We keep losing orders from bakeries and confectioners who still pack cartons by hand, so I want our own top-loading cell with two delta robots. It takes wrapped packs off the customer's belt and puts them into open cartons. We'd build about 20 a year, each to order for one customer. Packs are up to 130 x 90 x 50 mm (130 across the belt) and weigh up to 1 kg. They come at 120 a minute and at uneven spacing. Each robot must carry a payload of 2 kg. Packs that arrive too close together have to be thrown out before the robots see them. Cartons are 140 to 160 mm wide, 250 to 350 long and up to 120 high.

It has to drop into existing lines. The pack belt arrives at 1,060 mm above the floor, and the carton line runs straight through at 940 mm. With everything shut the cell must stay within 6.0 m long, 2.4 m wide and 3.5 m high, electrics and all auxiliaries included. Keep it under 3,000 kg so that a normal forklift can place it. There's 400 V three-phase with 22 kW to spare. There is a 6 bar air line, but it's nearly used up, so count on short puffs only. The halls are dry and the machine gets wiped down, not hosed. Nobody may reach a moving robot, not even through the carton openings; work the distances out to ISO 13855.

On money: I want parts and labour under €180,000 a cell. We can't pay for a pile of tooling at 20 a year, so spend on it only where the numbers carry it.

The designer's answer:

**Two packs a trip, two seconds a trip**

At 120 packs a minute each robot handles 60. With one pack a trip it has 1.0 s. I assume 40 m/s² of acceleration and lifts of 165 mm, which take 2√(0.165/40) = 0.13 s each. Four lifts, two 400 mm crossings at 0.20 s and two grips at 0.08 s make 1.08 s, so a single-pack gripper loses. With two packs a trip the robot has 2.0 s. Six lifts, three sideways moves and three grips take about 1.6 s at full acceleration, and about 1.9 s with loaded moves as slow as the vacuum needs.

The gripper therefore has two heads, 250 mm apart, each with its own vacuum chamber. It picks two pockets, turns 90° and lets the packs go one after the other.

**Making uneven packs stand still**

The robots could track packs on a moving belt, but that needs cameras, and a bunch of packs still overruns them. A racetrack of pockets is simpler. With one chain of pockets, every pick would stop the infeed. So there are two trains of 20 pockets on two toothed belts, side by side over shared shafts, each with its own servo. The loop is 6,750 mm, or 54 pitches of 125; 40 are filled, and 14 let the trains move apart.

A 125 mm step in 0.25 s needs 8 m/s². A full train with belt and pulleys is about 31 kg, so it takes 250 N plus some 50 N of friction. At a radius of 0.12 m that is 36 Nm, against 43 rated and 80 peak.

Each belt runs 55 mm off the track's middle, so a stainless rail between the belts carries the slats under their centre. Slats and pockets are acetal, which slides on steel without oil.

Upstream, the second infeed belt runs faster than the first and opens the gaps. A photocell finds packs that are too close, and an air nozzle blows them into a chute and bin. That is the cell's only use of compressed air. But the nozzle's 3 mm bore gives only about 7 mm² × 0.6 N/mm² = 4 N, no more than the friction under a 1 kg pack. A gate that an air cylinder swings across the belt must replace it. It has to get across in the gap ahead of a bunch, and stays there until the last of the bunch has slid off. Its angle, its swing time against the shortest gap, how far ahead a photocell must see the bunch, and its room under the hood have still to be worked out. Guides, a ramp and a brush then drop each pack 80 mm into its pocket.

**The delta arms at the far carton position**

Upper arms are 330 mm, rods 800, shoulders 215 from the centre and 2,130 high. The furthest placing position is 90 mm along and 325 across, which is 337 from the robot's centre. The rods then lean sideways by at most asin(337/800) = 25°; the controller allows 43°. The arms stay between about 16° up and 76° down, with a 50 mm pack on the carton's floor, inside the range of 40° and 90°.

Payload, gripper, platform and half the rods come to about 6.5 kg, so a lift pulls 6.5 × (40 + 10) = 325 N. If one arm took it all, that would be 107 Nm. The motor's rotor counts 31² times through the reducer: ½ × 1.5 kg × 0.025² × 961 = 0.45 kg·m². The reducer's input hub adds about 0.09, and the arm with its half of the rods 0.07. At 121 rad/s² that is about 74 Nm more, 181 in all, against a peak of 240. Shared by three arms it is 110 Nm for about half of the time. The slower loaded moves take at most 48 Nm for another third, which makes √(0.49 × 110² + 0.35 × 48²) = 82 Nm effective, against 92 rated. That is close, so the motors' heating has to be tested.

The rotor also settles the arm's material. A carbon arm could save only part of 0.07 in 0.61 kg·m², and laying up 120 a year is costly. The arms are hollow A356 sand castings with 4 mm walls, bored for bonded hubs. Six M6 screws of class 12.9 hold each hub to its reducer: 6 × 15 kN × 0.15 × 31.5 mm = 425 Nm by friction.

The rods are carbon tube on hardened 20 mm balls in acetal liners. Springs hold each pair on, so a sideways blow unseats a joint instead of breaking it.

**Turning the gripper**

A telescopic shaft from the base would keep a motor off the platform, but adds two universal joints and a sliding joint that wear. A 100 W geared servo on the platform weighs 1.1 kg, which is included above. Two 1 kg packs at 125 mm and the gripper make about 0.05 kg·m². A quarter turn within the 0.20 s of a crossing at full acceleration would need 157 rad/s², or 8 Nm; the drive peaks at 12, and loaded turns are slower.

**Vacuum without the air line**

Ejectors would live off the air that the customer lacks. Each robot gets a 5.5 kW side-channel blower instead. Four cups with 30 mm openings hold 4 × 707 mm² × 0.03 N/mm² = 85 N at 300 mbar; a 1 kg pack pulls 50 N in a lift. Sideways at full acceleration it would see 40 m/s² from the crossing and, at worst in line with that, 37 from the turn (31 inward and 20 along the circle). With a friction of 0.5 that needs 10 + 77/0.5 = 164 N, so it would slip. The controller therefore holds loaded sideways moves and turns to 16 m/s² in all, which takes half the grip: 10 + 16/0.5 = 42 N. The crossing then lasts 0.20 × √(77/16) = 0.44 s and the 250 mm to the second drop 0.25 s, which makes the trip about 1.9 s.

A blower skid is 600 mm deep. Beside the cell it would make the width 2,722 mm, over the limit, so the blowers stand on the roof on rubber mounts above the robot's own beams. The silencers then top out at 3,180 mm.

**Columns that are the cabinets**

A tube frame with separate cabinets would pay for two structures and need more floor. Here four folded columns of 4 mm steel, 665 wide and 400 deep with their doors, carry the roof and hold the electrics. Each robot hangs from two 100 x 80 x 6 channels. Under half the lift reaction, a beam gives 163 × 1,806³ / (48 × 210,000 × 2.46 × 10⁶) = 0.04 mm.

**Cartons in, hands out**

Cartons run on one wide belt between rails that adjust from 120 to 180 mm. At each end, powered rollers carry them through a tunnel with a light curtain. I allow 0.2 s to stop; ISO 13855 then asks 2,000 × 0.2 = 400 mm, and the tunnel reaches 500 behind the curtain. Two pairs of photocells mute the curtain for a carton. Muted, it misses a hand that goes in over the carton: above a 120 mm one 70 mm stay free, for which ISO 13857 asks 850 mm, and the tunnel is 590 long. Its roof and walls must close in on the carton, or it must grow. The four large guards are polycarbonate on stainless tube, each with two coded magnet locks.

**What 20 a year allows**

- Frame, conveyor plates and covers are laser-cut, and folded where needed, so a customer's change costs a new file. The frame is painted S235; most metal around the packs is stainless 304.
- The robots' brackets, platforms and hubs are milled or turned from aluminium.
- Grippers and hose clips are sintered nylon, whose inner air ways need no tool.
- Only the pocket gets an injection mould, because 40 a cell makes 800 a year. The cast arms need a pattern and a core box, for 120 a year.
- Motors, reducers, bearings, belts, blowers, locks and controls are bought.

**Cables and hoses**

The robots' motor cables rise from the cabinets, cross under the roof and pass the robot beams through 32 mm ports with split grommets. Two 16 mm hoses and the wrist cable follow the outer arm and one rod. They lie in open clips, so they change with their fittings on, and the hoses end in free loops for half a turn either way.

**Order of building and service**

The frame is welded, painted and levelled. The robot heads are built on a bench and hoisted while the floor below is clear, then get arms, rods and grippers. The two conveyors slide in lengthwise from the right end. End panes, end drive, infeed, blowers, electrics, guards and doors follow. Belt tension is set with jack screws reached through windows in the side plates.

**Check against the brief**

- 120 packs a minute: to be tested; about 1.9 s of motion in 2.0 s with slower loaded moves, but train steps and picks must interlock, and that timing has still to be worked out.
- Pack size: met; the lane is 160 wide, and a pack lies level over 93 mm in the pocket.
- 2 kg payload: peak torque met by calculation, 181 of 240 Nm; grip met by calculation, 50 of 85 N in a lift and 42 sideways with loaded moves held to 16 m/s²; motor heating at full rate and grip on real wrappers are to be tested.
- Close packs rejected: not met at 1 kg with the nozzle; the gate has still to be designed, and then tested at full speed, with packs that touch.
- Cartons: met; 120 to 180 wide, 200 to 420 long, 150 high.
- Line heights: met; 1,060 and 941.5 mm, the rest taken up at the feet.
- Size: met; 5,360 x 2,122 x 3,180 mm, over buttons and silencers.
- Mass: about 2,750 kg by estimate (frame and cabinets 1,600, robots and blowers 370, the rest 780), too near 3,000 to count as met; to be summed piece by piece before release, and weighed.
- Supply: 22 kW by estimate, with nothing to spare; to be tested by measurement. If it's more, the blowers, half of it, must be smaller.
- Air: not shown; only the rejector uses it, but the gate's cylinder isn't in the model yet, and its air a stroke has to be worked out.
- Dry hall, wiped down: met with paint, stainless steel and plastics.
- ISO 13855: to be tested; the tunnel's 500 mm allow a stop of 0.25 s, and I count on 0.2. Reach past a carton during muting stays open.
- €180,000: not costed; parts, hours and tooling have to be priced before release. Cabinet columns, folded sheet, cast arms and a single mould serve it.

Some weak spots stay open. The shoulders have no hard stops, only the controller's limits; the drive brackets must get some. A push along the rods doesn't unseat them and is left to the torque limit, which has to be set below what rods and studs bear. The circuit that watches the rods sees a lost pair, but not a single socket that has jumped off; for that each rod needs an insulated stud and a lead of its own, and the steel springs must be insulated so that they don't bridge the two rods. The two track belts share one take-up, so they must be bought and changed as a matched pair.

The model that follows still has the nozzle, and the slower loaded moves leave a trip only 0.1 s to spare. Both hold up the release: the gate changes the hood, and a test of the trip at full rate decides whether two packs a trip keep up. So do the other points left open above.

design.py (build123d, millimetres) builds the pieces and their assembly, and ends with product, the parts list, where each made piece names the folder of its shop programs. Its other words: bodies: what moves as one, the first standing still; joins: how the copies of a body hold; joints: a tree, each at 0 in the pose drawn; stops: copies that meet at the end of a range; loops: pins that close a linkage; couples: gears, screws, belts and cables; springs: their two ends; cables: drawn only; order: each copy with the way it comes from, and how far; show: about six seconds of the product at work; yearly: how many are made in a year; spec: the ratings, loads, sizes and flows of such a product; drives: what moves each axis; tools: tool points with their payload; tolerances: datums, sizes and fits that matter, by piece. Part 1 of 7:

FILE: design.py
"""Twin delta top-loading cell: two delta robots over a servo racetrack, in a welded frame whose columns are the cabinets."""

import math

from build123d import *


X, Y, Z = Vector(1, 0, 0), Vector(0, 1, 0), Vector(0, 0, 1)
SIDES = (-1, 1)
CUT = Mode.SUBTRACT
CLEAR = {3: 3.4, 4: 4.5, 5: 5.5, 6: 6.6, 8: 9, 10: 11, 12: 13.5}  # ISO 273 clearance holes
PITCH = {3: 0.5, 4: 0.7, 5: 0.8, 6: 1, 8: 1.25, 10: 1.5, 12: 1.75, 16: 2, 20: 2.5}  # ISO 261 coarse threads
COARSE = {8: 10, 10: 12}  # ISO 273 coarse clearance, for bolts that go into welded work
RIVET_HOLE, RIVET_L = {5: 7, 6: 9, 8: 11, 10: 13}, {5: 12, 6: 14, 8: 17, 10: 21}  # flush rivet nuts, by their thread
EDGE_BREAK = 0.3  # all laser-cut edges in metal are broken by so much in the brush deburrer, before bending; the solids are drawn square

# Frame
FRAME_X, FRAME_Y = 1900, 1025  # half length and half width
FRAME_T = 4  # sheet of the welded frame
COLUMN_W, COLUMN_Z0, COLUMN_Z1 = 665, 140, 2360
COLUMN_D, DOOR_D = 375, 25  # depth of shell and door
COLUMN_LIP, HINGE_LIP = 24, 36  # the shell's returns at the handle and at the hinges
COLUMN_H, COLUMN_X, COLUMN_Y = COLUMN_Z1 - COLUMN_Z0, FRAME_X - COLUMN_W / 2, FRAME_Y - DOOR_D
COLUMN_BACK = COLUMN_Y - COLUMN_D
FLOOR_T, LINTEL_H = 20, 40
FOOT_X, FOOT_Y = 295, 60  # from the column's middle, and behind its door
CAP_TOP, CAP_SLOPE = 2495, 48
PORT_X, PORT_D, PORT_Z = 150, 100, (300, 2160)  # cable ports in the back of a shell
POST_W, POST_BEVEL, POST_TOP, POST_RIDGE = 220, 35, 2480, 40
POST_D = 200
BAY_W, BAY_X = FRAME_X - COLUMN_W - POST_W / 2, (FRAME_X - COLUMN_W + POST_W / 2) / 2
ROOF_Z, HEADER_Z0, HEADER_KNEE, HEADER_BEVEL = 2475, 2200, 2340, 40
HEADER_IN = 35  # a header's face behind the columns' faces
ROOF_X, ROOF_Y = 1331, FRAME_Y - POST_D
SILL_Z0, SILL_Z1, SILL_BEVEL = 150, 340, 30
SILL_Y, SILL_TOP = 925, 75
END_X, END_PANE_X = FRAME_X - HEADER_IN, 1845  # faces of the end sills and end panes
ROBOT_X = 705
BEAM_W, BEAM_H, BEAM_T, BEAM_X = 100, 80, 6, 325  # channels over a robot, and their backs from its centre
BEAM_Z = ROOF_Z - FRAME_T - BEAM_W / 2
BASE_BOLT = (290, 175)
BEAM_PORTS, BEAM_PORT_D = (-140, -100, -60, -20, 20, 60, 100, 140), 32  # one cable or hose each; without its split grommet a port passes an M23 plug
MOUNT_X, MOUNT_Y = 268, 230  # the blower's rubber mounts
LEG_X, CROSS_OFF = (-990, 130, 990), 35  # legs of the conveyors, and their beams beside them
CROSS_W, CROSS_H, CROSS_Z = 100, 50, 290  # channels under the conveyors
TRACK_Y, CARTON_Y, SOLE_HOLE = -200, 200, 60
TOWER_X, TOWER_Y = 1070, -700
ROOF_PORT = (475, -90)  # where hoses and blower cable pass the roof, from the robot's centre
TIE_X, TIE_Y = END_X - 55, (-420, -340)  # screws that tie the infeed to the end sill
DRIVE_BOLT_Y, DRIVE_BOLT_Z = (28, 472), (205, 285)  # screws of the end drive
END_SCREW_Y, END_SCREW_Z, ANGLE_W, ANGLE_T = 585, (420, 1270, 2120), 60, 6
LOCK_X, LOCK_PITCH = 365, 70  # guard locks from the middle of a bay, one on the sill and one under the header
BUFFER_AT, BUFFER_D, BUFFER_STUD = 70, 30, 8  # a rubber buffer beside each lock
STIRRUP_W, STIRRUP_T, STIRRUP_LEG, STIRRUP_BAR = 180, 8, 30, 34  # the bracket of the upper lock
TROUGH_W, TROUGH_H, TROUGH_T, TROUGH_L, TROUGH_Z = 90, 40, 2, 1500, (185, 2203)  # cable troughs behind sills and headers
END_TROUGH_X, TIE_HOLE, TIE_PITCH = COLUMN_X + PORT_X, 8, 250
TROUGH_ENTRY = (1290, 440)  # x and y from which a cable lies on the floor of a long and of an end trough
HANGER_AT, HANGER_W, HANGER_H, HANGER_L = (560, 230), 120, 60, 100  # under the roof, from a robot's centre
STUD_X, STUD_Z, STUD_L, STUD_D = 260, (600, 2120), 25, 30  # pillars under a backplate

# Doors
DOOR_AT_HINGE, DOOR_AT_HANDLE, DOOR_AT_END = 28, 10, 6  # a door's edges inside those of its column
DOOR_W, DOOR_H, DOOR_SHIFT = COLUMN_W - DOOR_AT_HINGE - DOOR_AT_HANDLE, COLUMN_H - 2 * DOOR_AT_END, (DOOR_AT_HINGE - DOOR_AT_HANDLE) / 2
DOOR_T, DOOR_GAP, SEAL_W, SEAL_T = 2.5, 5.5, 10, 8  # the door's rim presses the foam in by 31%
DOOR_EARTH, SHELL_EARTH_Z = (200, 1080), 300  # earth studs
LOUVRE_W, LOUVRE_Z, LOUVRE_HOLE = 350, (625, 2060), 292
HANDLE_X, HANDLE_Z, HANDLE_H, HANDLE_W = COLUMN_W / 2 - 40, 1250, 240, 36
HANDLE_PIVOT, CAM_Z, CAM_RAMP, CAM_L = 85, -DOOR_D - FRAME_T, 3, 30
RIB_X, RIB_Z, RIB_SECTION = 237, (200, 2300), (40, 60, 3)  # a channel inside a door carries the pull of the cam to the corners
STOP_X, STOP_Z, BUTTON_HOLE, BUTTON_L = 42, 1315, 22.5, 50  # IEC 60947-5-1 mounting hole
SCREEN_W, SCREEN_H, SCREEN_Z, SCREEN_RIM = 370, 270, 1585, 12
SCREEN_GLASS, GLASS_ROOM = ((-140, 140), (-85, 95)), 1.5
BUTTON_X, BUTTON_Z = (-75, -25, 25, 75), (1390, 1325)
CALL_Z = 1305
KNUCKLE_D, KNUCKLE_L, KNUCKLE_Z = 24, 50, (380, 1250, 2120)  # weld-on hinges of the cabinet doors
STOP_LUG_H, DOOR_LUG, GUARD_LUG = 10, 61, 45  # the stop lugs in the hinges: height and half angles
DOOR_OPEN, GUARD_OPEN = 110, 90
GUARD_W, GUARD_Z0, GUARD_Z1, GUARD_TUBE, GUARD_BEND, GUARD_IN = 970, 235, 2100, 30, 60, 70
GUARD_Y, GUARD_WALL, GUARD_PIVOT = 965, 3, 32
GUARD_HINGE_Z, GUARD_HINGE_H = (550, 1830), 100
HINGE_COVER_D, HINGE_COVER_X, HINGE_COVER_EDGE, HINGE_COVER_T = 110, 60, 42, 3  # its flat side clears the wall as the guard opens
KEEPER_D, KEEPER_L, KEEPER_PLAY = 12, 20, 0.3  # ISO 7379 shoulder screw M10 that keeps a guard on its hinge
HINGE_FLOAT = 5  # a guard stands on its lower hinge; the upper one only guides it, with so much room up and down
LONG_KEEPER_L = KEEPER_L + 2 * HINGE_FLOAT
GUARD_PIN_Z = (GUARD_HINGE_Z[0], GUARD_HINGE_Z[1] - HINGE_FLOAT)
GUARD_MID, GUARD_HALF = (GUARD_Z0 + GUARD_Z1) / 2, (GUARD_Z1 - GUARD_Z0) / 2
GUARD_SCREWS = (250, 800)  # above and below the middle
PANE_T, PANE_Z, PANE_GAP = 6, (215, 2192), 12
PANE_WASHER, GRIP_W, ARMATURE_T = (18, 2), 20, 6

# Delta robot
SHOULDER_R, SHOULDER_Z, ARM_L, ROD_L, ROD_GAP, WRIST_R = 215, 2130, 330, 800, 110, 65
ROBOTS = {"left": (-ROBOT_X, 180, 13), "right": (ROBOT_X, 0, 10)}  # centre, heading of the outer arm, arms above level
ARM_UP, ARM_DOWN, SHOULDER_RATIO = 40, 90, 31
BASE_W, BASE_T, BASE_CORNER, BASE_HOLE, BASE_SINK = 640, 25, 110, 150, (18, 11)
BASE_Z = BEAM_Z - BEAM_W / 2 - BASE_T
BRACKET_R, BRACKET_Y, BRACKET_T = 100, 40, 40
BRACKET_H, BRACKET_TOP = BASE_Z - SHOULDER_Z, (-115, 85)  # its head, from the shoulder's axis
BRACKET_SCREWS, BRACKET_DOWELS = (-95, -15, 65), (-55, 25)
OUTPUT_Y, OUTPUT_PCD, OUTPUT_PILOT = 27, 63, 40  # reducer output to ISO 9409-1-63
REDUCER_PILOT, REDUCER_FLANGE, REDUCER_PCD, REDUCER_SEAT, REDUCER_L = 110, 145, 135, 29, 123
BRACKET_SEAT, BRACKET_WEB = BRACKET_Y + BRACKET_T - OUTPUT_Y - REDUCER_SEAT, 12
CLAMP_SCREW = (16, -7, 104)  # across the slit hub of the reducer's input
MOTOR_W, MOTOR_FLANGE, MOTOR_PILOT, MOTOR_PCD, MOTOR_BODY, MOTOR_L = 100, 105, 95, 115, 140, 245  # IEC 72 face
HUB_D, HUB_L, HUB_FLOOR, HUB_CUP, HUB_BORE, HUB_PILOT_L, CAP_T, CAP_SKIRT = 88, 52, 12, 78, 24, 4, 3, 8
CAP_BARB, CAP_NECK, CAP_GROOVE = 0.4, 4, 4  # the cap's bead, how far it lies under the rim, and the width of its groove
HUB_COLLAR, HUB_PIN_L = 96, 10  # the arm bears on the hub's collar, and a radial dowel sets its angle
DIAMONDS = {5: (8, 6), 6: (8, 6), 8: (12, 10)}  # the pins that clock tool coupling, arm hub and drive bracket: lengths of shank and head
DIAMOND_LAND, DIAMOND_FLANK = 1, 30  # width of a land, and angle of a flank
DIAMOND_PRESS, DIAMOND_PLAY = 0.01, 0.02  # shank m6, head f7
MASTER_AT, MASTER_D = (84, 27), 6  # with the arm level, a pin through arm and bracket sets the axis's zero
BAR_D, BAR_L = 24, 70
BAR_COLLAR_D, BAR_COLLAR, BAR_TAP = 32, 8, 8  # the collar that bears on the arm's tip, and the depth of its M3 for the joint monitor's lead
ARM_EYE, ARM_W, ARM_WALL, TIP_EYE, TIP_W = 104, 48, 4, 37, 44
ARM_ROWS = [(14, 40, 74, 2), (70, 40, 65, 23), (130, 40, 56, 36), (200, 38, 46, 35), (265, 36, 38, 21), (330, 26, 27, 0)]  # x, width, height, arch
EYE_CROWN, ARM_FILLET, GATE_FLAT, GLUE = 1.2, 3, 50, 0.04  # draft and fillets of the eyes, the flat where the gate was, and the play of a bonded seat
ARM_EYES = ((0, ARM_EYE, ARM_W, HUB_D), (ARM_L, TIP_EYE, TIP_W, BAR_D))  # x, outside, width, bore H7
BAR_LEAD = (TIP_W + BAR_COLLAR) / 2
BALL_D, BALL_NECK = 20, 9
STUD_THREAD, STUD_HOLE, STUD_RELIEF, STUD_COLLAR_D, STUD_COLLAR, STUD_FLATS = 14, 17, (6.2, 2.5), 14, 5, 12  # M8
STUD_OUT = (ROD_GAP - BAR_L) / 2
ROD_D, ROD_BORE = 20, 17
SOCKET_R, SOCKET_FLAT, SOCKET_L, SOCKET_BACK = 19, 36, 72, 1
CONTACT_D, CONTACT_L, CONTACT_PRESS = 3, 6.5, 0.06  # a sprung pin in a socket's floor touches the ball; its knurl bites into the hole
RING_D, RING_WIRE, RING_Z, RING_GROOVE = 20.4, 1, 2.5, 22.1
LINER_D, LINER_L, LINER_LIP, LINER_VENT, SPIGOT_L, SPIGOT_BORE = 24, 11, 4, 6, 35, 11
LINER_CUP = BALL_D + 0.1  # as turned; it closes to a running fit when the liner is pressed in
PIN_D, PIN_L, PIN_AT, SPRING_OUT, SPRING_D, SPRING_WIRE = 5, 44, 62, 16, 9, 1.4
SPRING_L, SPRING_FREE, SPRING_COILS, PIN_GROOVE = ROD_GAP - PIN_D, 86, 50, (3.6, 2)  # a pair pulls with 58 N
PIN_PRESS = 0.03
PLATFORM_T, PLATFORM_TIP, PLATFORM_FILLET = 28, 78, 12
WRIST_MOTOR_H = 146
WRIST_PILOT, WRIST_PILOT_L, WRIST_FLANGE, WRIST_FLANGE_T, WRIST_PCD, WRIST_BODY = 56, 38, 72, 4, 64, 50  # planetary head with a flange output
FLANGE_Z, FLANGE_D, FLANGE_PCD, FLANGE_PILOT = -30, 42, 31.5, 20  # ISO 9409-1-31.5-4-M5
COUPLING_D, COUPLING_L, COUPLING_SINK, COUPLING_COLLAR = 44, 36, (9, 7), (48, 4)
MANIFOLD_L, MANIFOLD_Z, STEM_X, STEM_D = 345, (-97, -32), 125, 30
MANIFOLD_W, MANIFOLD_WALL = 76, 4
INSERTS = {5: (7, 9), 16: (20, 12)}  # thread: outside and length of its bonded insert
TRAP_L, TRAP_H, TRAP_SCREW = 160, 42, 72
TRAP_W, TRAP_ROOM, TRAP_WALL, GASKET_T, GASKET_SEAT = 56, (30, 58), 4, 3, 2.4  # a room for each head; the gasket is squeezed by a fifth
KEY_WAY_D, SHELF_X, SHELF_Z = 42, 48, (-62, -59)  # the way through the trap to the gripper's screws, and the shelf that turns the air over the trap
HOLDER_Z, CUP_X, CUP_D, CUP_Z = (-188, -152), 26, 34, -250
CUP_STEM, CUP_BARB = 14, 0.8
HOSE_D, NIPPLE_X, NIPPLE_H, NIPPLE_BEND = 16, 152, 14, 55
CLIP_AT, CLIP_EYES = (220, 580), ((23, 0, 18), (-23, 0, 18), (0, 18, 9))  # along the rod; (x, y, bore) for the two hoses, which balance each other, and the cable
GUIDE_EYE, GUIDE_T = (-65, 0, 35), 4  # holds the outer hose midway between two pairs of rods, under the swing of their springs
GUIDE_FOOT_X, GUIDE_FOOT_W, GUIDE_POST_W = (-22, -45), 44, 18
BUNDLE, GRIP_PLAY = ((16, HOSE_D), (-16, HOSE_D), (0, 7)), 0.2  # y and diameter of the two hoses and the wrist cable, which the eyes on base and arm grip
SADDLES = ((ARM_ROWS[1], 10), (ARM_ROWS[4], -18))  # where an arm carries a saddle or lead clip, and the slope of its back there
SADDLE_L, SADDLE_T, SADDLE_RISE, NUT_FLANGE = 16, 4, 12, 1  # the hoses lie so far over the arm; the rivet nuts sit in its neutral plane
LEAD_D, LEAD_DROP = 4, 9  # the joint monitor's lead, and how far under the screw of its clip it lies
DROP_R, DROP_SCREWS, DROP_T = 52, [(90, s * 15, 0) for s in SIDES], 10  # where the bundle passes down through the base, and the screws of its holder

# Racetrack and carton belt
AXLE_Z, PLATE_Z, WINDOW_Z = 820, (686, 954), (745, 890)
AXLE_X, PLATE_END, PLATE_Y, PLATE_T = 1500, 1600, 100, 8
PULLEY_D, PULLEY_TEETH, TOOTH_PITCH, PULLEY_W, PULLEY_HUB, LANE_Y = 237, 150, 5, 52, 69, 55  # AT5
BELT_W, BELT_T, COVER_T, CARTON_BELT_W = 50, 3, 0.5, 170  # the belts are jacked to 600 N a strand
V_GUIDE, PULLEY_GROOVE, STRIP_GROOVE = (6, 4), (6.5, 5), (8, 5)  # width and depth of a belt's guide K6, and of the grooves that it runs in
BELT_TOP = AXLE_Z + PULLEY_D / 2 + BELT_T
AXLE_D, COLLAR_D, COLLAR_Y, AXLE_SHORT, AXLE_LONG, DRIVE_KEY_Y = 35, 42, LANE_Y - PULLEY_W / 2, 152, 222, 197
AXLE_TAP = 30  # M10 in the long end, for the screw that holds a gearmotor on
KEY, KEY_DEPTH = (10, 8, 40), 5  # DIN 6885
SLIP, HUB_SET_Z, INSERT_SET_Z = 0.02, 61, 38.5  # play of a bore on its shaft, and the set screws of hub and bearing
BEARING_BOLT, TAKE_UP = 65, 12  # UCFL 207, and its travel either way
JACK_X, JACK_L, LUG_T, LUG_H, LUG_W = 130, 120, 12, 24, 40
WINDOW_END = AXLE_X - JACK_X - LUG_T  # a spanner reaches the jack screws and their nuts through the windows
LEG_W, LEG_D, LEG_T, LEG_TOP, SOLE_T = 60, 30, 5, 880, 8
BED_L, BED_T, STRIP_T, STRIP_W, STRIP_SINK = 2700, 6, 12, 160, 14.4
STRIP_L, STRIP_GAP, STRIP_MITRE, STRIPS = 525, 5, 15, 5  # a length grows 2.6 in 30 K
STRIP_X = [(k - (STRIPS - 1) / 2) * (STRIP_L + STRIP_GAP) for k in range(STRIPS)]
STRIP_SCREWS = [(40 - STRIP_L / 2, s * 18, 0) for s in SIDES]  # at the upstream end only
POCKET_PITCH, POCKET_L, POCKET_H, POCKET_FOOT, POCKET_LIP = 125, 122, 46, 42, 10  # the pitch is 25 teeth
POCKET_W, POCKET_SOLE, POCKET_WALL, POCKET_DRAFT, POCKET_SCREW, POCKETS = 180, 168, 3, 1.2, 40, 20
REST_Y, REST_DEPTH, REST_T = (18, LANE_Y), 18, 1.4  # ribs on which a product lies level
SLAT_L, SLAT_W, SLAT_T, SLAT_CORNER = 40, 190, 10, 8
CLEAT_L, CLEAT_W, CLEAT_H, CLEAT_SCREWS, CLEAT_PLAY = 12, 44, 7, 14, 0.2
FLAG_Y, FLAG_HOLE, FLAG_OUT = 88, 5.9, 12  # a rod magnet in a train's first slat, with one pole level with the home sensor
LIP_W, LIP_T, FLARE_L, FLARE_ANGLE = 20, 3, 40, 15  # the lips that the slats run under, with 2.5 of room
LIP_HALF, LIP_FLARE = 1470, (50, 20, 3)  # length and angle of a lip's mouth, 21 high, and its taper beside the pockets; a slat is in it before it leaves the pulley
ARM_SCREWS = (-1175, -705, -235, 235, 705, 1175)  # of the carton rails
LIP_SCREWS = (-1440, *ARM_SCREWS, 1440)
LIP_FIXED, LIP_SLOT = ARM_SCREWS[2], 7.5  # one round hole places a lip; its other screws sit in slots of this length
SLIDE_W, SLIDE_T, SLIDE_HALF, SLIDE_SINK = 52, 5, 1460, 12  # the rail between the two belts that carries the slats under their middle
SLAT_RELIEF, SLAT_PAD = SLIDE_T - BELT_T, SLIDE_W / 2 + 3  # beside its pad a slat's underside is raised, and clears the other belt by 2.5
SLIDE_SCREW = (STRIP_SCREWS[0][0], 0, 0)  # between the two screws of each wear strip
SLIDE_POSITION = 0.4  # of the slide rail's countersunk holes and their threads in the bed, which are drilled from one jig bar
POCKET_TOP = BELT_TOP + SLAT_T + POCKET_H
POCKET_X = [(k - (POCKETS - 1) / 2) * POCKET_PITCH for k in range(POCKETS)]
RUN, WRAP = 2 * AXLE_X, PULLEY_TEETH * TOOTH_PITCH / 2  # a belt's length on a straight and round a pulley: the loop has 54 pitches
STRAIGHT = [s * AXLE_X - x - POCKET_SCREW for s, x in zip(SIDES, (POCKET_X[0], POCKET_X[-1]))]  # a train's way until a slat is on top of a pulley
GUIDE_H, GUIDE_Y, GUIDE_SHIFT, GUIDE_Z = 25, 75, 15, BELT_TOP + 4  # rails for cartons 120 to 180 wide
GUIDE_TAPER = 16  # the lower edge of a rail's mouth rises, to pass over the side plate in a wide lane
EYE_LUG, CARTON_EYE_Z, PLACE_X = (30, 38), 979, 90
TUNNEL_X, TUNNEL_Z, TUNNEL_T = (1245, 1835), (905, 1134), 2  # from the carton windows inward, for cartons 200 to 420 long and up to 150 high
TUNNEL_SCREW_X, TUNNEL_SCREW_Z, TUNNEL_SKIRT = (1380, 1570), 930, (PLATE_END + 6, 885)  # beyond the plates the walls reach down to carry the rollers
DECK_X, DECK_TOP, DECK_T = (1545, 1629), BELT_TOP - 1, 3  # the tunnel's floor bridges belt and rollers, with gaps of 4.3 and 3.3
TRANSFER_D, TRANSFER_L, TRANSFER_PITCH, TRANSFER_ROLLERS = 50, 204, 54, 4  # driven rollers from there to the window
TRANSFER_X = [TUNNEL_X[1] - TRANSFER_D / 2 - k * TRANSFER_PITCH for k in range(TRANSFER_ROLLERS)][::-1]
TRANSFER_Z = BELT_TOP - TRANSFER_D / 2
CORD_D, CORD_ROOT, CORD_Y = 4, 40, (72, 88)  # round belts from roller to roller, in two grooves; they are drawn square
CURTAIN_X, CURTAIN_Z, CURTAIN_FIELD = 1745, 1035, 180  # the field leaves 3.5 over the rollers and 7 under the roof
CURTAIN_W, CURTAIN_L, CURTAIN_SCREW, CURTAIN_EAR = 30, 196, 70, 24  # its ears lie above and below the middle, and beside the window
MUTING_X = [CURTAIN_X + s * 55 for s in SIDES]
SERVO_W, SERVO_END = 130, 1085
HOME_X, HOME_Z, SENSOR_L = 370, 708, 42
BOX_X, BOX_Z = 2110, (170, 400)
BOX_Y, BOX_T, BOX_FLOOR = (60, 440), 3, 8
END_MOTOR, END_PULLEYS, END_FEET = (2005, 310), (70, 140), (55, 90)
END_PULLEY_W, END_SHAFT_D, PULLEY_FLANGE = 30, 20, (4, 1.5)  # height and thickness of the flanges of a drive belt's pulleys
END_LID, END_KNOBS, END_PANE_SCREWS = ((1850, 574), (2108, 515)), ((1930, 490), (2020, 490)), ((1925, 220), (2080, 220))
LID_T, LID_LIP = 3, 20
LID_EAR, LID_RELIEF, LID_NOTCH, LID_GRIP = 25, 4, 10, (100, 20)  # a lid lies on its four ears in notches of the panes
LID_TAG, LID_TAG_AT, LID_SWITCH_DROP = (22, 40, 30), 24, 23  # the coded tag under a lid's upper end, and the switch in the end pane

# Infeed
FEED_TOP, FEED_NOSE, FEED_Z0, FEED_RAIL = 1060, -3250, 965, (1225, 1245)
FEED_END, FEED_HALF, FEED_T, FEED_BED_T, FEED_BELT_W, FEED_BELT_T = -1580, 95, 6, 3, 180, 2
ROLLER_D, JOURNAL_D, ROLLER_BOLT, ROLLER_JOURNAL, ROLLER_STUB = 50, 15, 26.5, 28, 152  # bearings UFL 002
ROLLER_Z = FEED_TOP - FEED_BELT_T - ROLLER_D / 2
FEED_BELTS = ((-3210, -2820), (-2755, -1620))  # tail and head of each belt
CROWN, CROWN_L = 0.4, 50  # a head roller's radius falls by so much toward each end, which keeps its belt in the middle
TAIL_SLOT, TAIL_BLOCK, TAIL_LUG, TAIL_LUG_X, TAIL_JACK_L = (-5, 8), (20, 12), (24, 16, 8), 20, 30  # take-up of a tail roller: travel, block, lug and jack screw
FEED_POSTS, FEED_POST_W = (-2955, -2730, -2290, -1925), 24
FEED_MOTORS = (((-2825, 655), 20, (120, 130, 120)), ((-2065, 570), -35, (190, 160, 135)))  # output, tilt, (gearbox, motor's diameter and length)
FEED_PULLEY_D, FEED_PULLEY_W, FEED_PULLEY_Y, FEED_MOTOR_PCD, FEED_TAKE_UP, SMALL_SET_Z = 50, 20, 128, 80, 4, 16.5
FEED_KEY, FEED_KEY_DEPTH, FEED_KEY_Y = (5, 5, 16), 3, FEED_PULLEY_Y + FEED_PULLEY_W / 2  # DIN 6885
SHROUD_END = -END_PANE_X - 6  # the long shroud, and the wing that shuts its back, end at the filler; the guards cover the rest of that belt
FEED_WINGS = ([(-2930, FEED_Z0), (-2930, 740, 20), (-2875, 590, 20), (-2760, 590, 20), (-2760, FEED_Z0)],
              [(-2270, FEED_Z0), (-2270, 790, 20), (-2130, 500, 20), (-1980, 500, 20), (-1980, 580, 10), (SHROUD_END, 714, 6), (SHROUD_END, 872, 6), (-1980, 872, 10), (-1980, FEED_Z0)])
SHROUD_W, SHROUD_D, SHROUD_T, SHROUD_AT, SHROUD_GAP = 90, 62, 2, 95, 4  # covers of the drive belts
SHROUD_NOTCH, PANE_SKIRT = (15, 3), (55, 1057)  # over the head roller the short shroud makes room for a skirt of the pane, which shuts its back there
STAND_X, STAND_Z0, STAND_RAIL = (-2990, -1945), 130, 315
STAND_Y, STAND_W, STAND_D, STAND_T, PAD_T = (-590, 80), 60, 40, 5, 20
BIN_X, BIN_Z, BIN_Y = (-2750, -2310), (160, 660), (-545, -305)
BIN_GRIP, CRADLE_SIDE = (120, 230, 35), 30  # width, height and reach of the handle at its back, and the guides at its sides
CHUTE_X, CHUTE_Z0, FLAP_Z, HOOD_Z = (-2710, -2340), 675, (930, 1060), (1080, 1170)
HOOD_X = (CHUTE_X[0] + 24, CHUTE_X[1] - 10)
CHUTE_Y, CHUTE_T, CRADLE_T = -500, 3, 4
FEED_LID, FEED_KNOBS = ((-2700, 1312), (-1852, 1534)), ((-2570, 1285), (-2010, 1435))
FEED_PANE_Z, FEED_SCREW_Z, EYE_Z = 1090, 1195, 1072
SKIRT_Z = FEED_TOP + 2  # behind the hood the panes make a tunnel down to the belt
FEED_GRIP, SENSOR_HOLE, EYE_NOTCH = ((-2080, 1365), 70, 20), 12.5, 14
EYE_POSTS, HOOD_EYE_X, NOZZLE_Z = FEED_POSTS[::2], -2660, EYE_Z + 4
DEAD_X, DEAD_TOP, DEAD_W, DEAD_H, DEAD_SCREW = FEED_BELTS[0][1] + 30, FEED_TOP - 0.5, 34, 14, 8  # the bar between the two belts
STAY_X, STAY_Z = -2040, 500  # from the long wing to a leg
FEED_WINDOW, SHROUD_WINDOW = ((TRACK_Y - 132, TRACK_Y + 171), (955, 1135)), ((TRACK_Y + 97, TRACK_Y + 171), (722, 1000))
FILLER_Y, FILLER_Z, SHROUD_SLOT, FILLER_T, FILLER_GAP = (-165, 205), (680, 920, 1165), (745, 850), 3, 3
FILLER_SCREWS = {-1: ((-348, 945), (-348, 1140), (-140, 936)), 1: ((-12, 700), (-12, 930), (-12, 1140))}
MOTOR_PORTS, SENSOR_PORTS = [(-480, 500), (-520, 500)], [(25, 1075), (25, 1115)]  # grommets in the infeed pane
LANE_W, LANE_T, LANE_X, LANE_FLARE, LANE_TOP = 160, 3, (-1830, -1380), (120, 10), 1128  # hand-over for packs up to 150 x 100 x 60; length and angle of its mouth
LANE_EAR, LANE_SCREW_X, LANE_SCREW_Z, LANE_LOW = (-1720, -1640), (-1705, -1655), 1100, POCKET_TOP + 5
RAMP = ((-1590, 1050), (-1528, LANE_LOW + 3))  # from the head roller down to the rear wall of the pocket that is being filled
BRUSH_TIP, BRUSH_ANGLE, BRUSH_LEAF, BRUSH_HOLDER, BRUSH_SCREW = (-1407, POCKET_TOP + 3), 60, 45, (30, 10), 55  # a brush ends over that pocket's front wall
REGULATOR_AT, REGULATOR_W, REGULATOR_H = (-2045, 900), 110, 120  # the air unit of the reject nozzle, on the long wing
REGULATOR_D, REGULATOR_FOOT, REGULATOR_PORT, REGULATOR_SCREWS = 50, 10, 28, [(s * 45, 48, 0) for s in SIDES]
TRAY_H, TRAY_D, TRAY_PITCH = 125, 45, 104

# Blower sets, from the point of the roof over a robot
MOUNT_D, MOUNT_H = 84, 80
STAND_HALF, SKID_T, SKID_LIP = 335, 5, 30
SKID_Y = (-300, 300)
SKID_Z = MOUNT_H + SKID_T
BLOWER_Y, BLOWER_FEET = 60, ((-110, 20), 175)
BLOWER_Z, IMPELLER_D, IMPELLER_X, BLOWER_MOTOR_D, BLOWER_MOTOR_X = 345, 470, (75, 235), 300, -203
DUCT_X, DUCT_Z, DUCT_D = (-215, 215), 170, 120
DUCT_Y, PORT_BORE, PORT_PITCH, PORT_IN = 85, 59.6, 2.309, 25  # ports G2 to ISO 228
SILENCER_X, SILENCER_D, SILENCER_Z = -262, 115, (265, 705)
FILTER_AT, FILTER_D, FILTER_Z = (-170, 335), 170, (265, 475)
HEADER_Y, HEADER_Z, HEADER_D, HEADER_X, HEADER_WALL = -230, 225, 90, (-470, 440), 4
SADDLE_X, VALVE_X, BEND_X, RELIEF_BORE = 310, 370, -535, 32
LOOP_BORE = 64  # it is stretched over the filter's spigot
LOOP_D, LOOP_TOP, LOOP_BEND, LOOP_END = 76, 610, 160, (-385, 420)
TOWER_D, TOWER_BASE, TOWER_BODY, TOWER_LAMP = 78, 80, 55, 67

# Electrics, in a cabinet's x and z
BACKPLATE_W, BACKPLATE_Z, BACKPLATE_T = 580, (520, 2200), 3
BACKPLATE_Y = COLUMN_D - FRAME_T - STUD_L - BACKPLATE_T
RAIL_L, RAIL_SCREW, RAIL_W, RAIL_H = 480, 220, 35, 7.5  # IEC 60715
RAIL_ROWS, DRIVE_ROW = (850, 1150, 1450, 1750), 1050
EARTH_AT = (-150, 640)
MODULE_Z, MODULE_H, MODULE_D, MODULE_EAR = 1500, 330, 180, 182
SUPPLY_X, SUPPLY_W, AXIS_X, AXIS_W = -185, 100, (-80, 10, 100, 190), 75
RESISTOR_Z, RESISTOR_L, RESISTOR_EAR = 1950, 300, 166
BOARD_AT, BOARD_L, BOARD_W, BOARD_T, BOARD_CORNER, BOARD_HOLES, BOARD_LIFT = (120, 800), 80, 56, 1.6, 3, (35, 23), 10
BOARD_TERMINALS = {"supply": (-20, 21), "outputs": (15, 21), "arms": (0, -21)}
DEVICES = {"Terminal strip": (150, 64, 48), "Line filter": (90, 190, 115), "Contactor": (55, 90, 105), "Motor starter": (45, 180, 125),
           "Power supply": (120, 130, 125), "Motion controller": (160, 130, 120), "Safety controller": (90, 110, 115), "Remote IO": (200, 100, 70)}  # width, height, depth
BREAKERS = (40, 16, 6)  # amperes
DEVICES |= {f"Breaker {amps} A": (54, 86, 70) for amps in BREAKERS}
CABLE_LANES, DOOR_LOOP_Z = (84, 99, 114), 880  # behind a door


def sin(degrees):
    return math.sin(math.radians(degrees))


def cos(degrees):
    return math.cos(math.radians(degrees))


def tan(degrees):
    return math.tan(math.radians(degrees))


def ring(diameter, count, start=0, z=0):
    """Points on a bolt circle about Z."""
    return [(diameter / 2 * cos(start + 360 * k / count), diameter / 2 * sin(start + 360 * k / count), z) for k in range(count)]


def corners(x, y, z=0):
    return [(a * x, b * y, z) for a in SIDES for b in SIDES]


def block(xs, ys, zs, mode=Mode.ADD, radius=0, about=Axis.Z):
    """A box between two values on each axis; radius rounds its edges along one axis."""
    (x0, x1), (y0, y1), (z0, z1) = sorted(xs), sorted(ys), sorted(zs)
    box = Solid.make_box(x1 - x0, y1 - y0, z1 - z0, Plane((x0, y0, z0)))
    add(box.fillet(radius, box.edges().filter_by(about)) if radius else box, mode=mode)


def boss(diameter, starts, way, length, mode=Mode.ADD):
    """Round bosses that run from each start along way."""
    add([Solid.make_cylinder(diameter / 2, length, Plane(start, z_dir=way)) for start in starts], mode=mode)


def drill(diameter, starts, way, depth):
    boss(diameter, starts, way, depth, CUT)


def lathe(profile, plane=Plane.XY, mode=Mode.ADD):
    """Revolves a closed profile of (radius, height) about the plane's normal."""
    outline = Wire.make_polygon([plane.from_local_coords((r, 0, h)) for r, h in profile])
    revolve(Face(outline), Axis(plane.origin, plane.z_dir), mode=mode)


def plate(outline, thickness, plane=Plane.XY, mode=Mode.ADD):
    """Extrudes a polygon along the plane's normal; a third number at a corner is its radius."""
    face = Face(Wire.make_polygon([(p[0], p[1], 0) for p in outline]))
    for x, y, radius in (p for p in outline if len(p) > 2):
        face = face.fillet_2d(radius, [face.vertices().sort_by_distance((x, y, 0))[0]])
    extrude(plane * face, thickness, dir=plane.z_dir, mode=mode)


def front(y):
    """The upright plane at y on which sketches have x to the right and z up; it extrudes toward -Y."""
    return Plane.XZ.offset(-y)


def bends(points, radius):
    """For each corner of a polyline the start, middle and end of its bend."""
    points, arcs = [Vector(p) for p in points], []
    for a, b, c in zip(points, points[1:], points[2:]):
        back, on = (a - b).normalized(), (c - b).normalized()
        half = back.get_angle(on) / 2
        arcs.append((b + back * radius / tan(half), b + (back + on).normalized() * (radius / sin(half) - radius), b + on * radius / tan(half)))
    return arcs


def pipe(points, radius, outside, inside=0):
    """A round bar or tube along a polyline whose corners are bent to radius."""
    arcs = bends(points, radius)
    straights = zip([points[0], *(arc[2] for arc in arcs)], [*(arc[0] for arc in arcs), points[-1]])
    path = Wire([*(Edge.make_line(*ends) for ends in straights), *(Edge.make_three_point_arc(*arc) for arc in arcs)])
    start = Plane(points[0], z_dir=Vector(points[1]) - Vector(points[0]))
    section = Face(Wire.make_circle(outside / 2, start), [Wire.make_circle(inside / 2, start)] if inside else [])
    return Solid.sweep(section, path)


def flange(root, angle, t, span, outline, radius=None):
    """A bend and its flat on the edge of a sheet. root lies on the sheet's underside where the bend starts, x along the edge and
    y outward; a positive angle folds toward its normal. Gives the plane of the new flat."""
    radius = radius or t
    axis = Axis(root.from_local_coords((0, 0, t + radius if angle > 0 else -radius)), root.x_dir * math.copysign(1, angle))
    if abs(angle) > 0.01:
        edge = Face(Wire.make_polygon([root.from_local_coords(p) for p in ((span[0], 0, 0), (span[1], 0, 0), (span[1], 0, t), (span[0], 0, t))]))
        revolve(edge, axis, abs(angle))
    flat = Plane(axis.position + (root.origin - axis.position).rotate(Axis((0, 0, 0), axis.direction), abs(angle)),
                 root.x_dir, root.z_dir.rotate(Axis((0, 0, 0), axis.direction), abs(angle)))
    plate(outline, t, flat)
    return flat


def setback(angle, t, radius=None):
    """From a bend's sharp corner on the underside back to where the bend starts."""
    return ((radius or t) + (t if angle > 0 else 0)) * tan(abs(angle) / 2)


def fold(section, t, spans, plane=Plane.YZ, radius=None):
    """A folded sheet. Its underside follows the section's points in the plane, with the metal on the left, and runs between
    spans along the plane's normal: one (from, to) for all points, or one for each."""
    spans = spans if isinstance(spans, list) else [spans] * len(section)
    points = [plane.from_local_coords((u, v, 0)) for u, v in section]
    ways = [(b - a).normalized() for a, b in zip(points, points[1:])]
    turns = [0, *(math.degrees(math.atan2(a.cross(b).dot(plane.z_dir), a.dot(b))) for a, b in zip(ways, ways[1:])), 0]
    root = Plane(points[0], plane.z_dir, plane.z_dir.cross(ways[0]))
    for k in range(len(ways)):
        length = (points[k + 1] - points[k]).length - setback(turns[k], t, radius) - setback(turns[k + 1], t, radius)
        (a0, a1), (b0, b1) = spans[k], spans[k + 1]
        flat = flange(root, turns[k], t, spans[k], [(a0, 0), (a1, 0), (b1, length), (b0, length)], radius)
        root = Plane(flat.from_local_coords((0, length, 0)), flat.x_dir, flat.z_dir)


def rim(half_x, half_y, t, z=0):
    """The roots of flanges on the four edges of a rectangular flat, each with the half length of its edge: +Y, -Y, +X, -X."""
    return [(Plane((0, half_y, z), X, Z), half_x), (Plane((0, -half_y, z), -X, Z), half_x),
            (Plane((half_x, 0, z), -Y, Z), half_y), (Plane((-half_x, 0, z), Y, Z), half_y)]


def channel(width, height, wall):
    """The outline of a channel with its back on the origin and its legs toward +y."""
    w = width / 2
    return [(-w, 0), (w, 0), (w, height), (w - wall, height), (w - wall, wall), (wall - w, wall), (wall - w, height), (-w, height)]


def socket(across, top, depth):
    """The hexagon socket of a screw."""
    plate([p[:2] for p in ring(across / cos(30), 6)], depth, Plane.XY.offset(top - depth), CUT)


# Standard parts

def shank(d, length):
    lead = min(0.12 * d, 0.6)
    return [(0, -length), (d / 2 - lead, -length), (d / 2, lead - length), (d / 2, 0)]


def make_cap_screw(d, length):
    head, key = {3: (5.5, 2.5), 4: (7, 3), 5: (8.5, 4), 6: (10, 5), 8: (13, 6), 10: (16, 8), 12: (18, 10)}[d]
    with BuildPart() as screw:
        lathe([*shank(d, length), (head / 2, 0), (head / 2, 0.9 * d), (head / 2 - 0.1 * d, d), (0, d)])
        socket(key, d, 0.55 * d)
    return screw.part


def make_button_screw(d, length):
    head, key = {4: (7.6, 2.5), 5: (9.5, 3), 6: (10.5, 4), 8: (14, 5)}[d]
    with BuildPart() as screw:
        lathe([*shank(d, length), (head / 2, 0), (head / 2, 0.08 * d), (0.45 * head, 0.22 * d), (0.25 * head, 0.55 * d), (0, 0.55 * d)])
        socket(key, 0.55 * d, 0.35 * d)
    return screw.part


def make_countersunk_screw(d, length):
    with BuildPart() as screw:
        lathe([*shank(d, length)[:3], (d / 2, -0.62 * d), (1.12 * d, 0), (0, 0)])
        socket({5: 3, 6: 4}[d], 0, 0.4 * d)
    return screw.part


def make_hex_bolt(d, length):
    across, high = {6: (10, 4), 8: (13, 5.3), 10: (16, 6.4), 12: (18, 7.5)}[d]
    with BuildPart() as bolt:
        lathe([*shank(d, length), (0, 0)])
        plate([p[:2] for p in ring(across / cos(30), 6)], high)
    return bolt.part


def make_nut(d):
    across, high = {6: (10, 5.2), 8: (13, 6.8), 10: (16, 8.4), 12: (18, 10.8)}[d]
    with BuildPart() as nut:
        plate([p[:2] for p in ring(across / cos(30), 6)], high)
        Hole(d / 2)
    return nut.part


def make_lock_nut(d):
    across, high = {12: (18, 6), 16: (24, 8), 20: (30, 10)}[d]
    with BuildPart() as nut:
        plate([p[:2] for p in ring(across / cos(30), 6)], high)
        Hole(d / 2)
    return nut.part


def make_set_screw(d, length):
    with BuildPart() as screw:
        lathe([*shank(d, length), (0, 0)])
        socket(d / 2, 0, 0.39 * length)
    return screw.part


def make_dowel(d, length):
    with BuildPart() as pin:
        lathe([(0, 0), (0.4 * d, 0), (d / 2, 0.1 * d), (d / 2, length - 0.1 * d), (0.4 * d, length), (0, length)])
    return pin.part


def make_diamond_pin(d):
    """Its round shank, under z = 0, is pressed in with X toward the pilot or round dowel. The head bears on two lands only, so it sets the angle and nothing else."""
    r, head, land, (low, high) = (d + DIAMOND_PRESS) / 2, (d - DIAMOND_PLAY) / 2, DIAMOND_LAND / 2, DIAMONDS[d]
    with BuildPart() as pin:
        lathe([(0, -low), (0.4 * d, -low), (r, 0.1 * d - low), (r, 0), (head, 0), (head, high - 0.3 * d), (0.4 * d, high), (0, high)])
        for s in SIDES:
            plate([(s * land, -r), (s * d, -r), (s * d, r), (s * land, r), (s * (land + r * tan(DIAMOND_FLANK)), 0)], high, mode=CUT)
    return pin.part


def make_ring(bore, outside, width):
    with BuildPart() as bush:
        lathe([(bore / 2, 0), (outside / 2, 0), (outside / 2, width), (bore / 2, width)])
    return bush.part


def make_rivet_nut(d):
    """For a thread in a wall that is thinner than the screw; the bulge that it forms behind the wall is left out."""
    return make_ring(d, RIVET_HOLE[d], RIVET_L[d])


def make_key(width, height, length):
    """DIN 6885 A; it lies along Z with its underside on x = 0."""
    with BuildPart() as key:
        with BuildSketch(Plane.YZ):
            SlotOverall(length, width, rotation=90)
        extrude(amount=height)
    return key.part


# Frame

def cabinet_shell(hand):
    """Open toward -Y, with the handle on the side hand; the origin is at the middle of its foot, on the door's side."""
    w, (left, right) = COLUMN_W / 2, (HINGE_LIP, COLUMN_LIP)[::hand]
    with BuildPart() as shell:
        fold([(w - right, 0), (w, 0), (w, COLUMN_D), (-w, COLUMN_D), (-w, 0), (left - w, 0)], FRAME_T, (0, COLUMN_H), Plane.XY)
        drill(PORT_D, [(s * PORT_X, COLUMN_D, z) for s in SIDES for z in PORT_Z], -Y, FRAME_T)
    return shell.part


def make_left_hand_shell():
    return cabinet_shell(1)


def make_right_hand_shell():
    return cabinet_shell(-1)


def make_cabinet_floor():
    w = COLUMN_W / 2 - FRAME_T
    with BuildPart() as floor:
        with BuildSketch(Pos(0, COLUMN_D / 2)):
            RectangleRounded(2 * w, COLUMN_D - 2 * FRAME_T, 10)
        extrude(amount=FLOOR_T)
        drill(20, [(s * FOOT_X, FOOT_Y, 0) for s in SIDES], Z, FLOOR_T)  # M20
    return floor.part


def make_lintel():
    """Over and under a shell's opening, where it carries the seal."""
    with BuildPart() as lintel:
        Box(COLUMN_W - COLUMN_LIP - HINGE_LIP, LINTEL_H, FRAME_T, align=(Align.CENTER, Align.MAX, Align.MIN))
    return lintel.part


def make_cabinet_roof():
    """Welded all round onto shell and lintel; it shuts the cabinet under its cap, and shelters the door's top edge."""
    with BuildPart() as roof:
        with BuildSketch():
            RectangleRounded(COLUMN_W - 3, COLUMN_D + DOOR_D - 3, 4)
        extrude(amount=FRAME_T)
    return roof.part


def make_cabinet_cap():
    """A hipped cap; its four slopes are welded at the corners, and stand on the roof."""
    rise = CAP_TOP - FRAME_T - COLUMN_Z1
    run, back = rise / tan(CAP_SLOPE), setback(-CAP_SLOPE, FRAME_T)
    lean = FRAME_T * sin(CAP_SLOPE)
    half_x, half_y = COLUMN_W / 2 - lean - run - back, (COLUMN_D + DOOR_D) / 2 - lean - run - back
    slope, spread = (rise - FRAME_T) / sin(CAP_SLOPE) - back, run - FRAME_T / tan(CAP_SLOPE) + back - 0.4
    with BuildPart() as cap:
        block((-half_x, half_x), (-half_y, half_y), (rise, rise + FRAME_T))
        for root, half in rim(half_x, half_y, FRAME_T, rise):
            flange(root, -CAP_SLOPE, FRAME_T, (-half, half), [(-half, 0), (half, 0), (half + spread, slope), (-half - spread, slope)])
    return cap.part


def post_outline(inset=0):
    w, b = POST_W / 2 - inset, POST_BEVEL + inset * tan(22.5)
    return [(-w, POST_D), (-w, b), (b - POST_W / 2, inset), (POST_W / 2 - b, inset), (w, b), (w, POST_D)]


def make_centre_post():
    with BuildPart() as post:
        fold(post_outline(), FRAME_T, (0, COLUMN_H), Plane.XY)
        drill(BUTTON_HOLE, [(0, 0, CALL_Z - COLUMN_Z0)], Y, FRAME_T)
    return post.part


def make_post_floor():
    with BuildPart() as floor:
        plate([(*p, 10) for p in post_outline(FRAME_T)], FLOOR_T)
        drill(20, [(0, DOOR_D + FOOT_Y, 0)], Z, FLOOR_T)  # M20
    return floor.part


def make_post_cap():
    """A gabled cap for the top of a post."""
    rise, wall = POST_TOP - COLUMN_Z1, 4
    with BuildPart() as cap:
        for inset, low, mode in ((0, 0, Mode.ADD), (1.5 * wall, wall, CUT)):
            w, ridge = POST_W / 2 - inset, POST_RIDGE / 2 - inset
            with BuildPart(mode=mode):
                plate([(x, min(y, POST_D - low)) for x, y in post_outline(inset)], rise - 2 * low, Plane.XY.offset(low))
                plate([(-w, 0), (w, 0), (ridge, rise), (-ridge, rise)], POST_D, front(POST_D), Mode.INTERSECT)
                plate([(inset, 0), (POST_D, 0), (POST_D, rise), (inset + rise - 20, rise), (inset, 20)], POST_W, Plane.YZ.offset(-POST_W / 2), Mode.INTERSECT)
        block((-70, 70), (45, POST_D - 25), (0, wall), CUT, 10)
    return cap.part

def header_section(top):
    """(inward, z) of a header's outside, from its top flange down."""
    run = ROOF_Z - HEADER_KNEE
    return [(top, ROOF_Z), (run, ROOF_Z), (COLUMN_Z1 + 6 - HEADER_KNEE, COLUMN_Z1 + 6), (0, HEADER_KNEE), (0, HEADER_Z0 + HEADER_BEVEL), (HEADER_BEVEL, HEADER_Z0)]


def header(post_side):
    """Over a bay; its ends follow the slopes of the caps."""
    half, to_cap, to_post = BAY_W / 2, ROOF_X - FRAME_X + COLUMN_W - 2, 78
    wide = (-half - to_cap, half + to_post) if post_side > 0 else (-half - to_post, half + to_cap)
    with BuildPart() as beam:
        fold(header_section(POST_D - HEADER_IN), FRAME_T, [wide] * 2 + [(-half, half)] * 4)
    return beam.part


def make_left_header():
    return header(1)


def make_right_header():
    return header(-1)


def make_end_header():
    """Between the two columns of one end; its top flange is that end's roof."""
    wide = COLUMN_BACK + ROOF_X - FRAME_X + COLUMN_W - 2
    with BuildPart() as beam:
        fold(header_section(END_X - ROOF_X), FRAME_T, [(-wide, wide)] * 2 + [(-COLUMN_BACK, COLUMN_BACK)] * 4)
    return beam.part


def roof_panel(side):
    """The origin is over the robot."""
    with BuildPart() as panel:
        block((-side * ROBOT_X, side * (ROOF_X - ROBOT_X)), (-ROOF_Y, ROOF_Y), (0, FRAME_T))
        drill(RIVET_HOLE[10] + 2, corners(MOUNT_X, MOUNT_Y), Z, FRAME_T)
        drill(PORT_D, [(*ROOF_PORT, 0)], Z, FRAME_T)
        if side > 0:
            drill(BUTTON_HOLE, [(TOWER_X - ROBOT_X, TOWER_Y, 0)], Z, FRAME_T)
    return panel.part


def make_left_roof():
    return roof_panel(-1)


def make_right_roof():
    return roof_panel(1)


BEAM_HALF = FRAME_Y - HEADER_IN - (BEAM_Z - HEADER_KNEE) - FRAME_T / cos(45) - 0.3


def make_grommet(hole, sheet, collar):
    r = hole / 2
    with BuildPart() as grommet:
        lathe([(r - 3, -3), (r + 1.5, -3), (r + 1.5, 0), (r, 0), (r, sheet), (r + collar, sheet), (r + collar, sheet + 3), (r - 3, sheet + 3)])
    return grommet.part


ENTRY_SEATS = ring(66, 9, 10) + ring(24, 3)


def make_cable_entry():
    """In two halves, so that leads go in with their plugs on; each cable is gripped and sealed in a cell of its own, and the others stay shut."""
    with BuildPart() as entry:
        add(make_grommet(PORT_D, FRAME_T, 6))
        boss(PORT_D - 4, [(0, 0, -3)], Z, FRAME_T + 6)
        drill(20, ENTRY_SEATS, Z, FRAME_T + 3)
    return entry.part


def make_robot_beam():
    """Along Y with its legs toward +X, mitred to the slope of the headers."""
    h = BEAM_W / 2
    with BuildPart() as beam:
        plate(channel(BEAM_W, BEAM_H, BEAM_T), 2 * BEAM_HALF + BEAM_W, Plane.ZX.offset(-BEAM_HALF - h))
        plate([(-BEAM_HALF - h, -h), (BEAM_HALF + h, -h), (BEAM_HALF - h, h), (h - BEAM_HALF, h)], BEAM_H, Plane.YZ, Mode.INTERSECT)
        drill(CLEAR[12], [(BEAM_X - BASE_BOLT[0], s * BASE_BOLT[1], -h) for s in SIDES], Z, BEAM_T)
        drill(RIVET_HOLE[10], [(BEAM_X - MOUNT_X, s * MOUNT_Y, h) for s in SIDES], -Z, BEAM_T)
        drill(BEAM_PORT_D, [(0, y, 0) for y in BEAM_PORTS], X, BEAM_T)
    return beam.part


def sill(length):
    fold([(SILL_TOP, SILL_Z1), (SILL_BEVEL, SILL_Z1), (0, SILL_Z1 - SILL_BEVEL), (0, SILL_Z0 + SILL_BEVEL), (SILL_BEVEL, SILL_Z0)], FRAME_T, (-length / 2, length / 2))


def make_bay_sill():
    with BuildPart() as rail:
        sill(BAY_W)
        drill(RIVET_HOLE[5], [(s * LOCK_X + k * LOCK_PITCH / 2, 0, GUARD_Z0) for s in SIDES for k in SIDES], Y, FRAME_T)
        drill(12, [(s * LOCK_X, 0, GUARD_Z0) for s in SIDES], Y, FRAME_T)
        drill(RIVET_HOLE[6], [(s * (LOCK_X - BUFFER_AT), 0, GUARD_Z0) for s in SIDES], Y, FRAME_T)
    return rail.part


def make_infeed_sill():
    with BuildPart() as rail:
        sill(2 * COLUMN_BACK)
        drill(RIVET_HOLE[8], [(-y, END_X - TIE_X, SILL_Z1) for y in TIE_Y], -Z, FRAME_T)
    return rail.part


def make_drive_sill():
    with BuildPart() as rail:
        sill(2 * COLUMN_BACK)
        drill(RIVET_HOLE[8], [(y, 0, z) for y in DRIVE_BOLT_Y for z in DRIVE_BOLT_Z], Y, FRAME_T)
    return rail.part


def make_cross_beam():
    half = SILL_Y - FRAME_T
    with BuildPart() as beam:
        plate(channel(CROSS_W, CROSS_H, BEAM_T), 2 * half, Plane.XY.offset(-half))
        drill(RIVET_HOLE[10], [(0, 0, y + s * SOLE_HOLE) for y in (TRACK_Y, CARTON_Y) for s in SIDES], Y, BEAM_T)
    return beam.part


def trough(half, width=TROUGH_W, height=TROUGH_H):
    """Along X, standing on z = 0; its holes take cable ties, and drain it."""
    with BuildPart() as gutter:
        fold([(-width / 2, height), (-width / 2, 0), (width / 2, 0), (width / 2, height)], TROUGH_T, (-half, half))
        with BuildSketch():
            with GridLocations(TIE_PITCH, width / 2, max(1, int(2 * half / TIE_PITCH)), 2):
                Circle(TIE_HOLE / 2)
        extrude(amount=TROUGH_T, mode=CUT)
    return gutter.part


def make_long_trough():
    """Two are butt-welded into one run."""
    return trough(TROUGH_L / 2)


def make_end_trough():
    return trough(COLUMN_BACK)


def make_cable_hanger():
    return trough(HANGER_L / 2, HANGER_W, HANGER_H)


def make_pane_angle():
    """Upright on the back of a column; an end pane is screwed to its free leg."""
    half = (END_SCREW_Z[2] - END_SCREW_Z[0]) / 2 + 60
    with BuildPart() as angle:
        plate([(0, 0), (ANGLE_W, 0), (ANGLE_W, ANGLE_T), (ANGLE_T, ANGLE_T), (ANGLE_T, ANGLE_W), (0, ANGLE_W)], 2 * half, Plane.XY.offset(-half))
        drill(6, [(0, COLUMN_BACK - END_SCREW_Y, z - END_SCREW_Z[1]) for z in END_SCREW_Z], X, ANGLE_T)  # M6
    return angle.part


def end_pane(windows, switch, ports=()):
    """Sketched in (y, z) of the cell."""
    with BuildPart() as pane:
        block((-COLUMN_BACK + 20, COLUMN_BACK - 20), (SILL_Z1 + 15, HEADER_Z0 - 5), (0, PANE_T))
        for ys, zs in windows:
            block(ys, zs, (0, PANE_T), CUT, 15)
        drill(CLEAR[8], [(s * END_SCREW_Y, z, 0) for s in SIDES for z in END_SCREW_Z], Z, PANE_T)
        drill(SENSOR_HOLE, [(*switch, 0)], Z, PANE_T)
        if ports:
            drill(BEAM_PORT_D, [(*spot, 0) for spot in ports], Z, PANE_T)
            drill(CLEAR[8], [(*spot, 0) for spots in FILLER_SCREWS.values() for spot in spots], Z, PANE_T)
    return pane.part


CARTON_WINDOW = ((CARTON_Y - 110, CARTON_Y + 110), (TRANSFER_Z + 8, 1130))  # the line's conveyor butts against it from outside, level with the tunnel's rollers
LID_SWITCH = {-1: (TRACK_Y, FEED_LID[1][1] - LID_SWITCH_DROP), 1: (sum(BOX_Y) / 2, END_LID[0][1] - LID_SWITCH_DROP)}


def make_infeed_pane():
    """The infeed slides in through its window with bearings and drive belt; the two fillers then shut the window round it."""
    return end_pane([FEED_WINDOW, SHROUD_WINDOW, CARTON_WINDOW], LID_SWITCH[-1], MOTOR_PORTS + SENSOR_PORTS)


def make_outfeed_pane():
    return end_pane([((CARTON_Y + 165, CARTON_Y + 230), (385, 560)), ((120, 160), (420, 460)), CARTON_WINDOW], LID_SWITCH[1])


def filler(side, outline):
    """Sketched in (y, z) of the cell, with its outline from the infeed's middle."""
    with BuildPart() as sheet:
        plate([(TRACK_Y + y, z) for y, z in outline], FILLER_T)
        drill(RIVET_HOLE[6], [(*spot, 0) for spot in FILLER_SCREWS[side]], Z, FILLER_T)
    return sheet.part
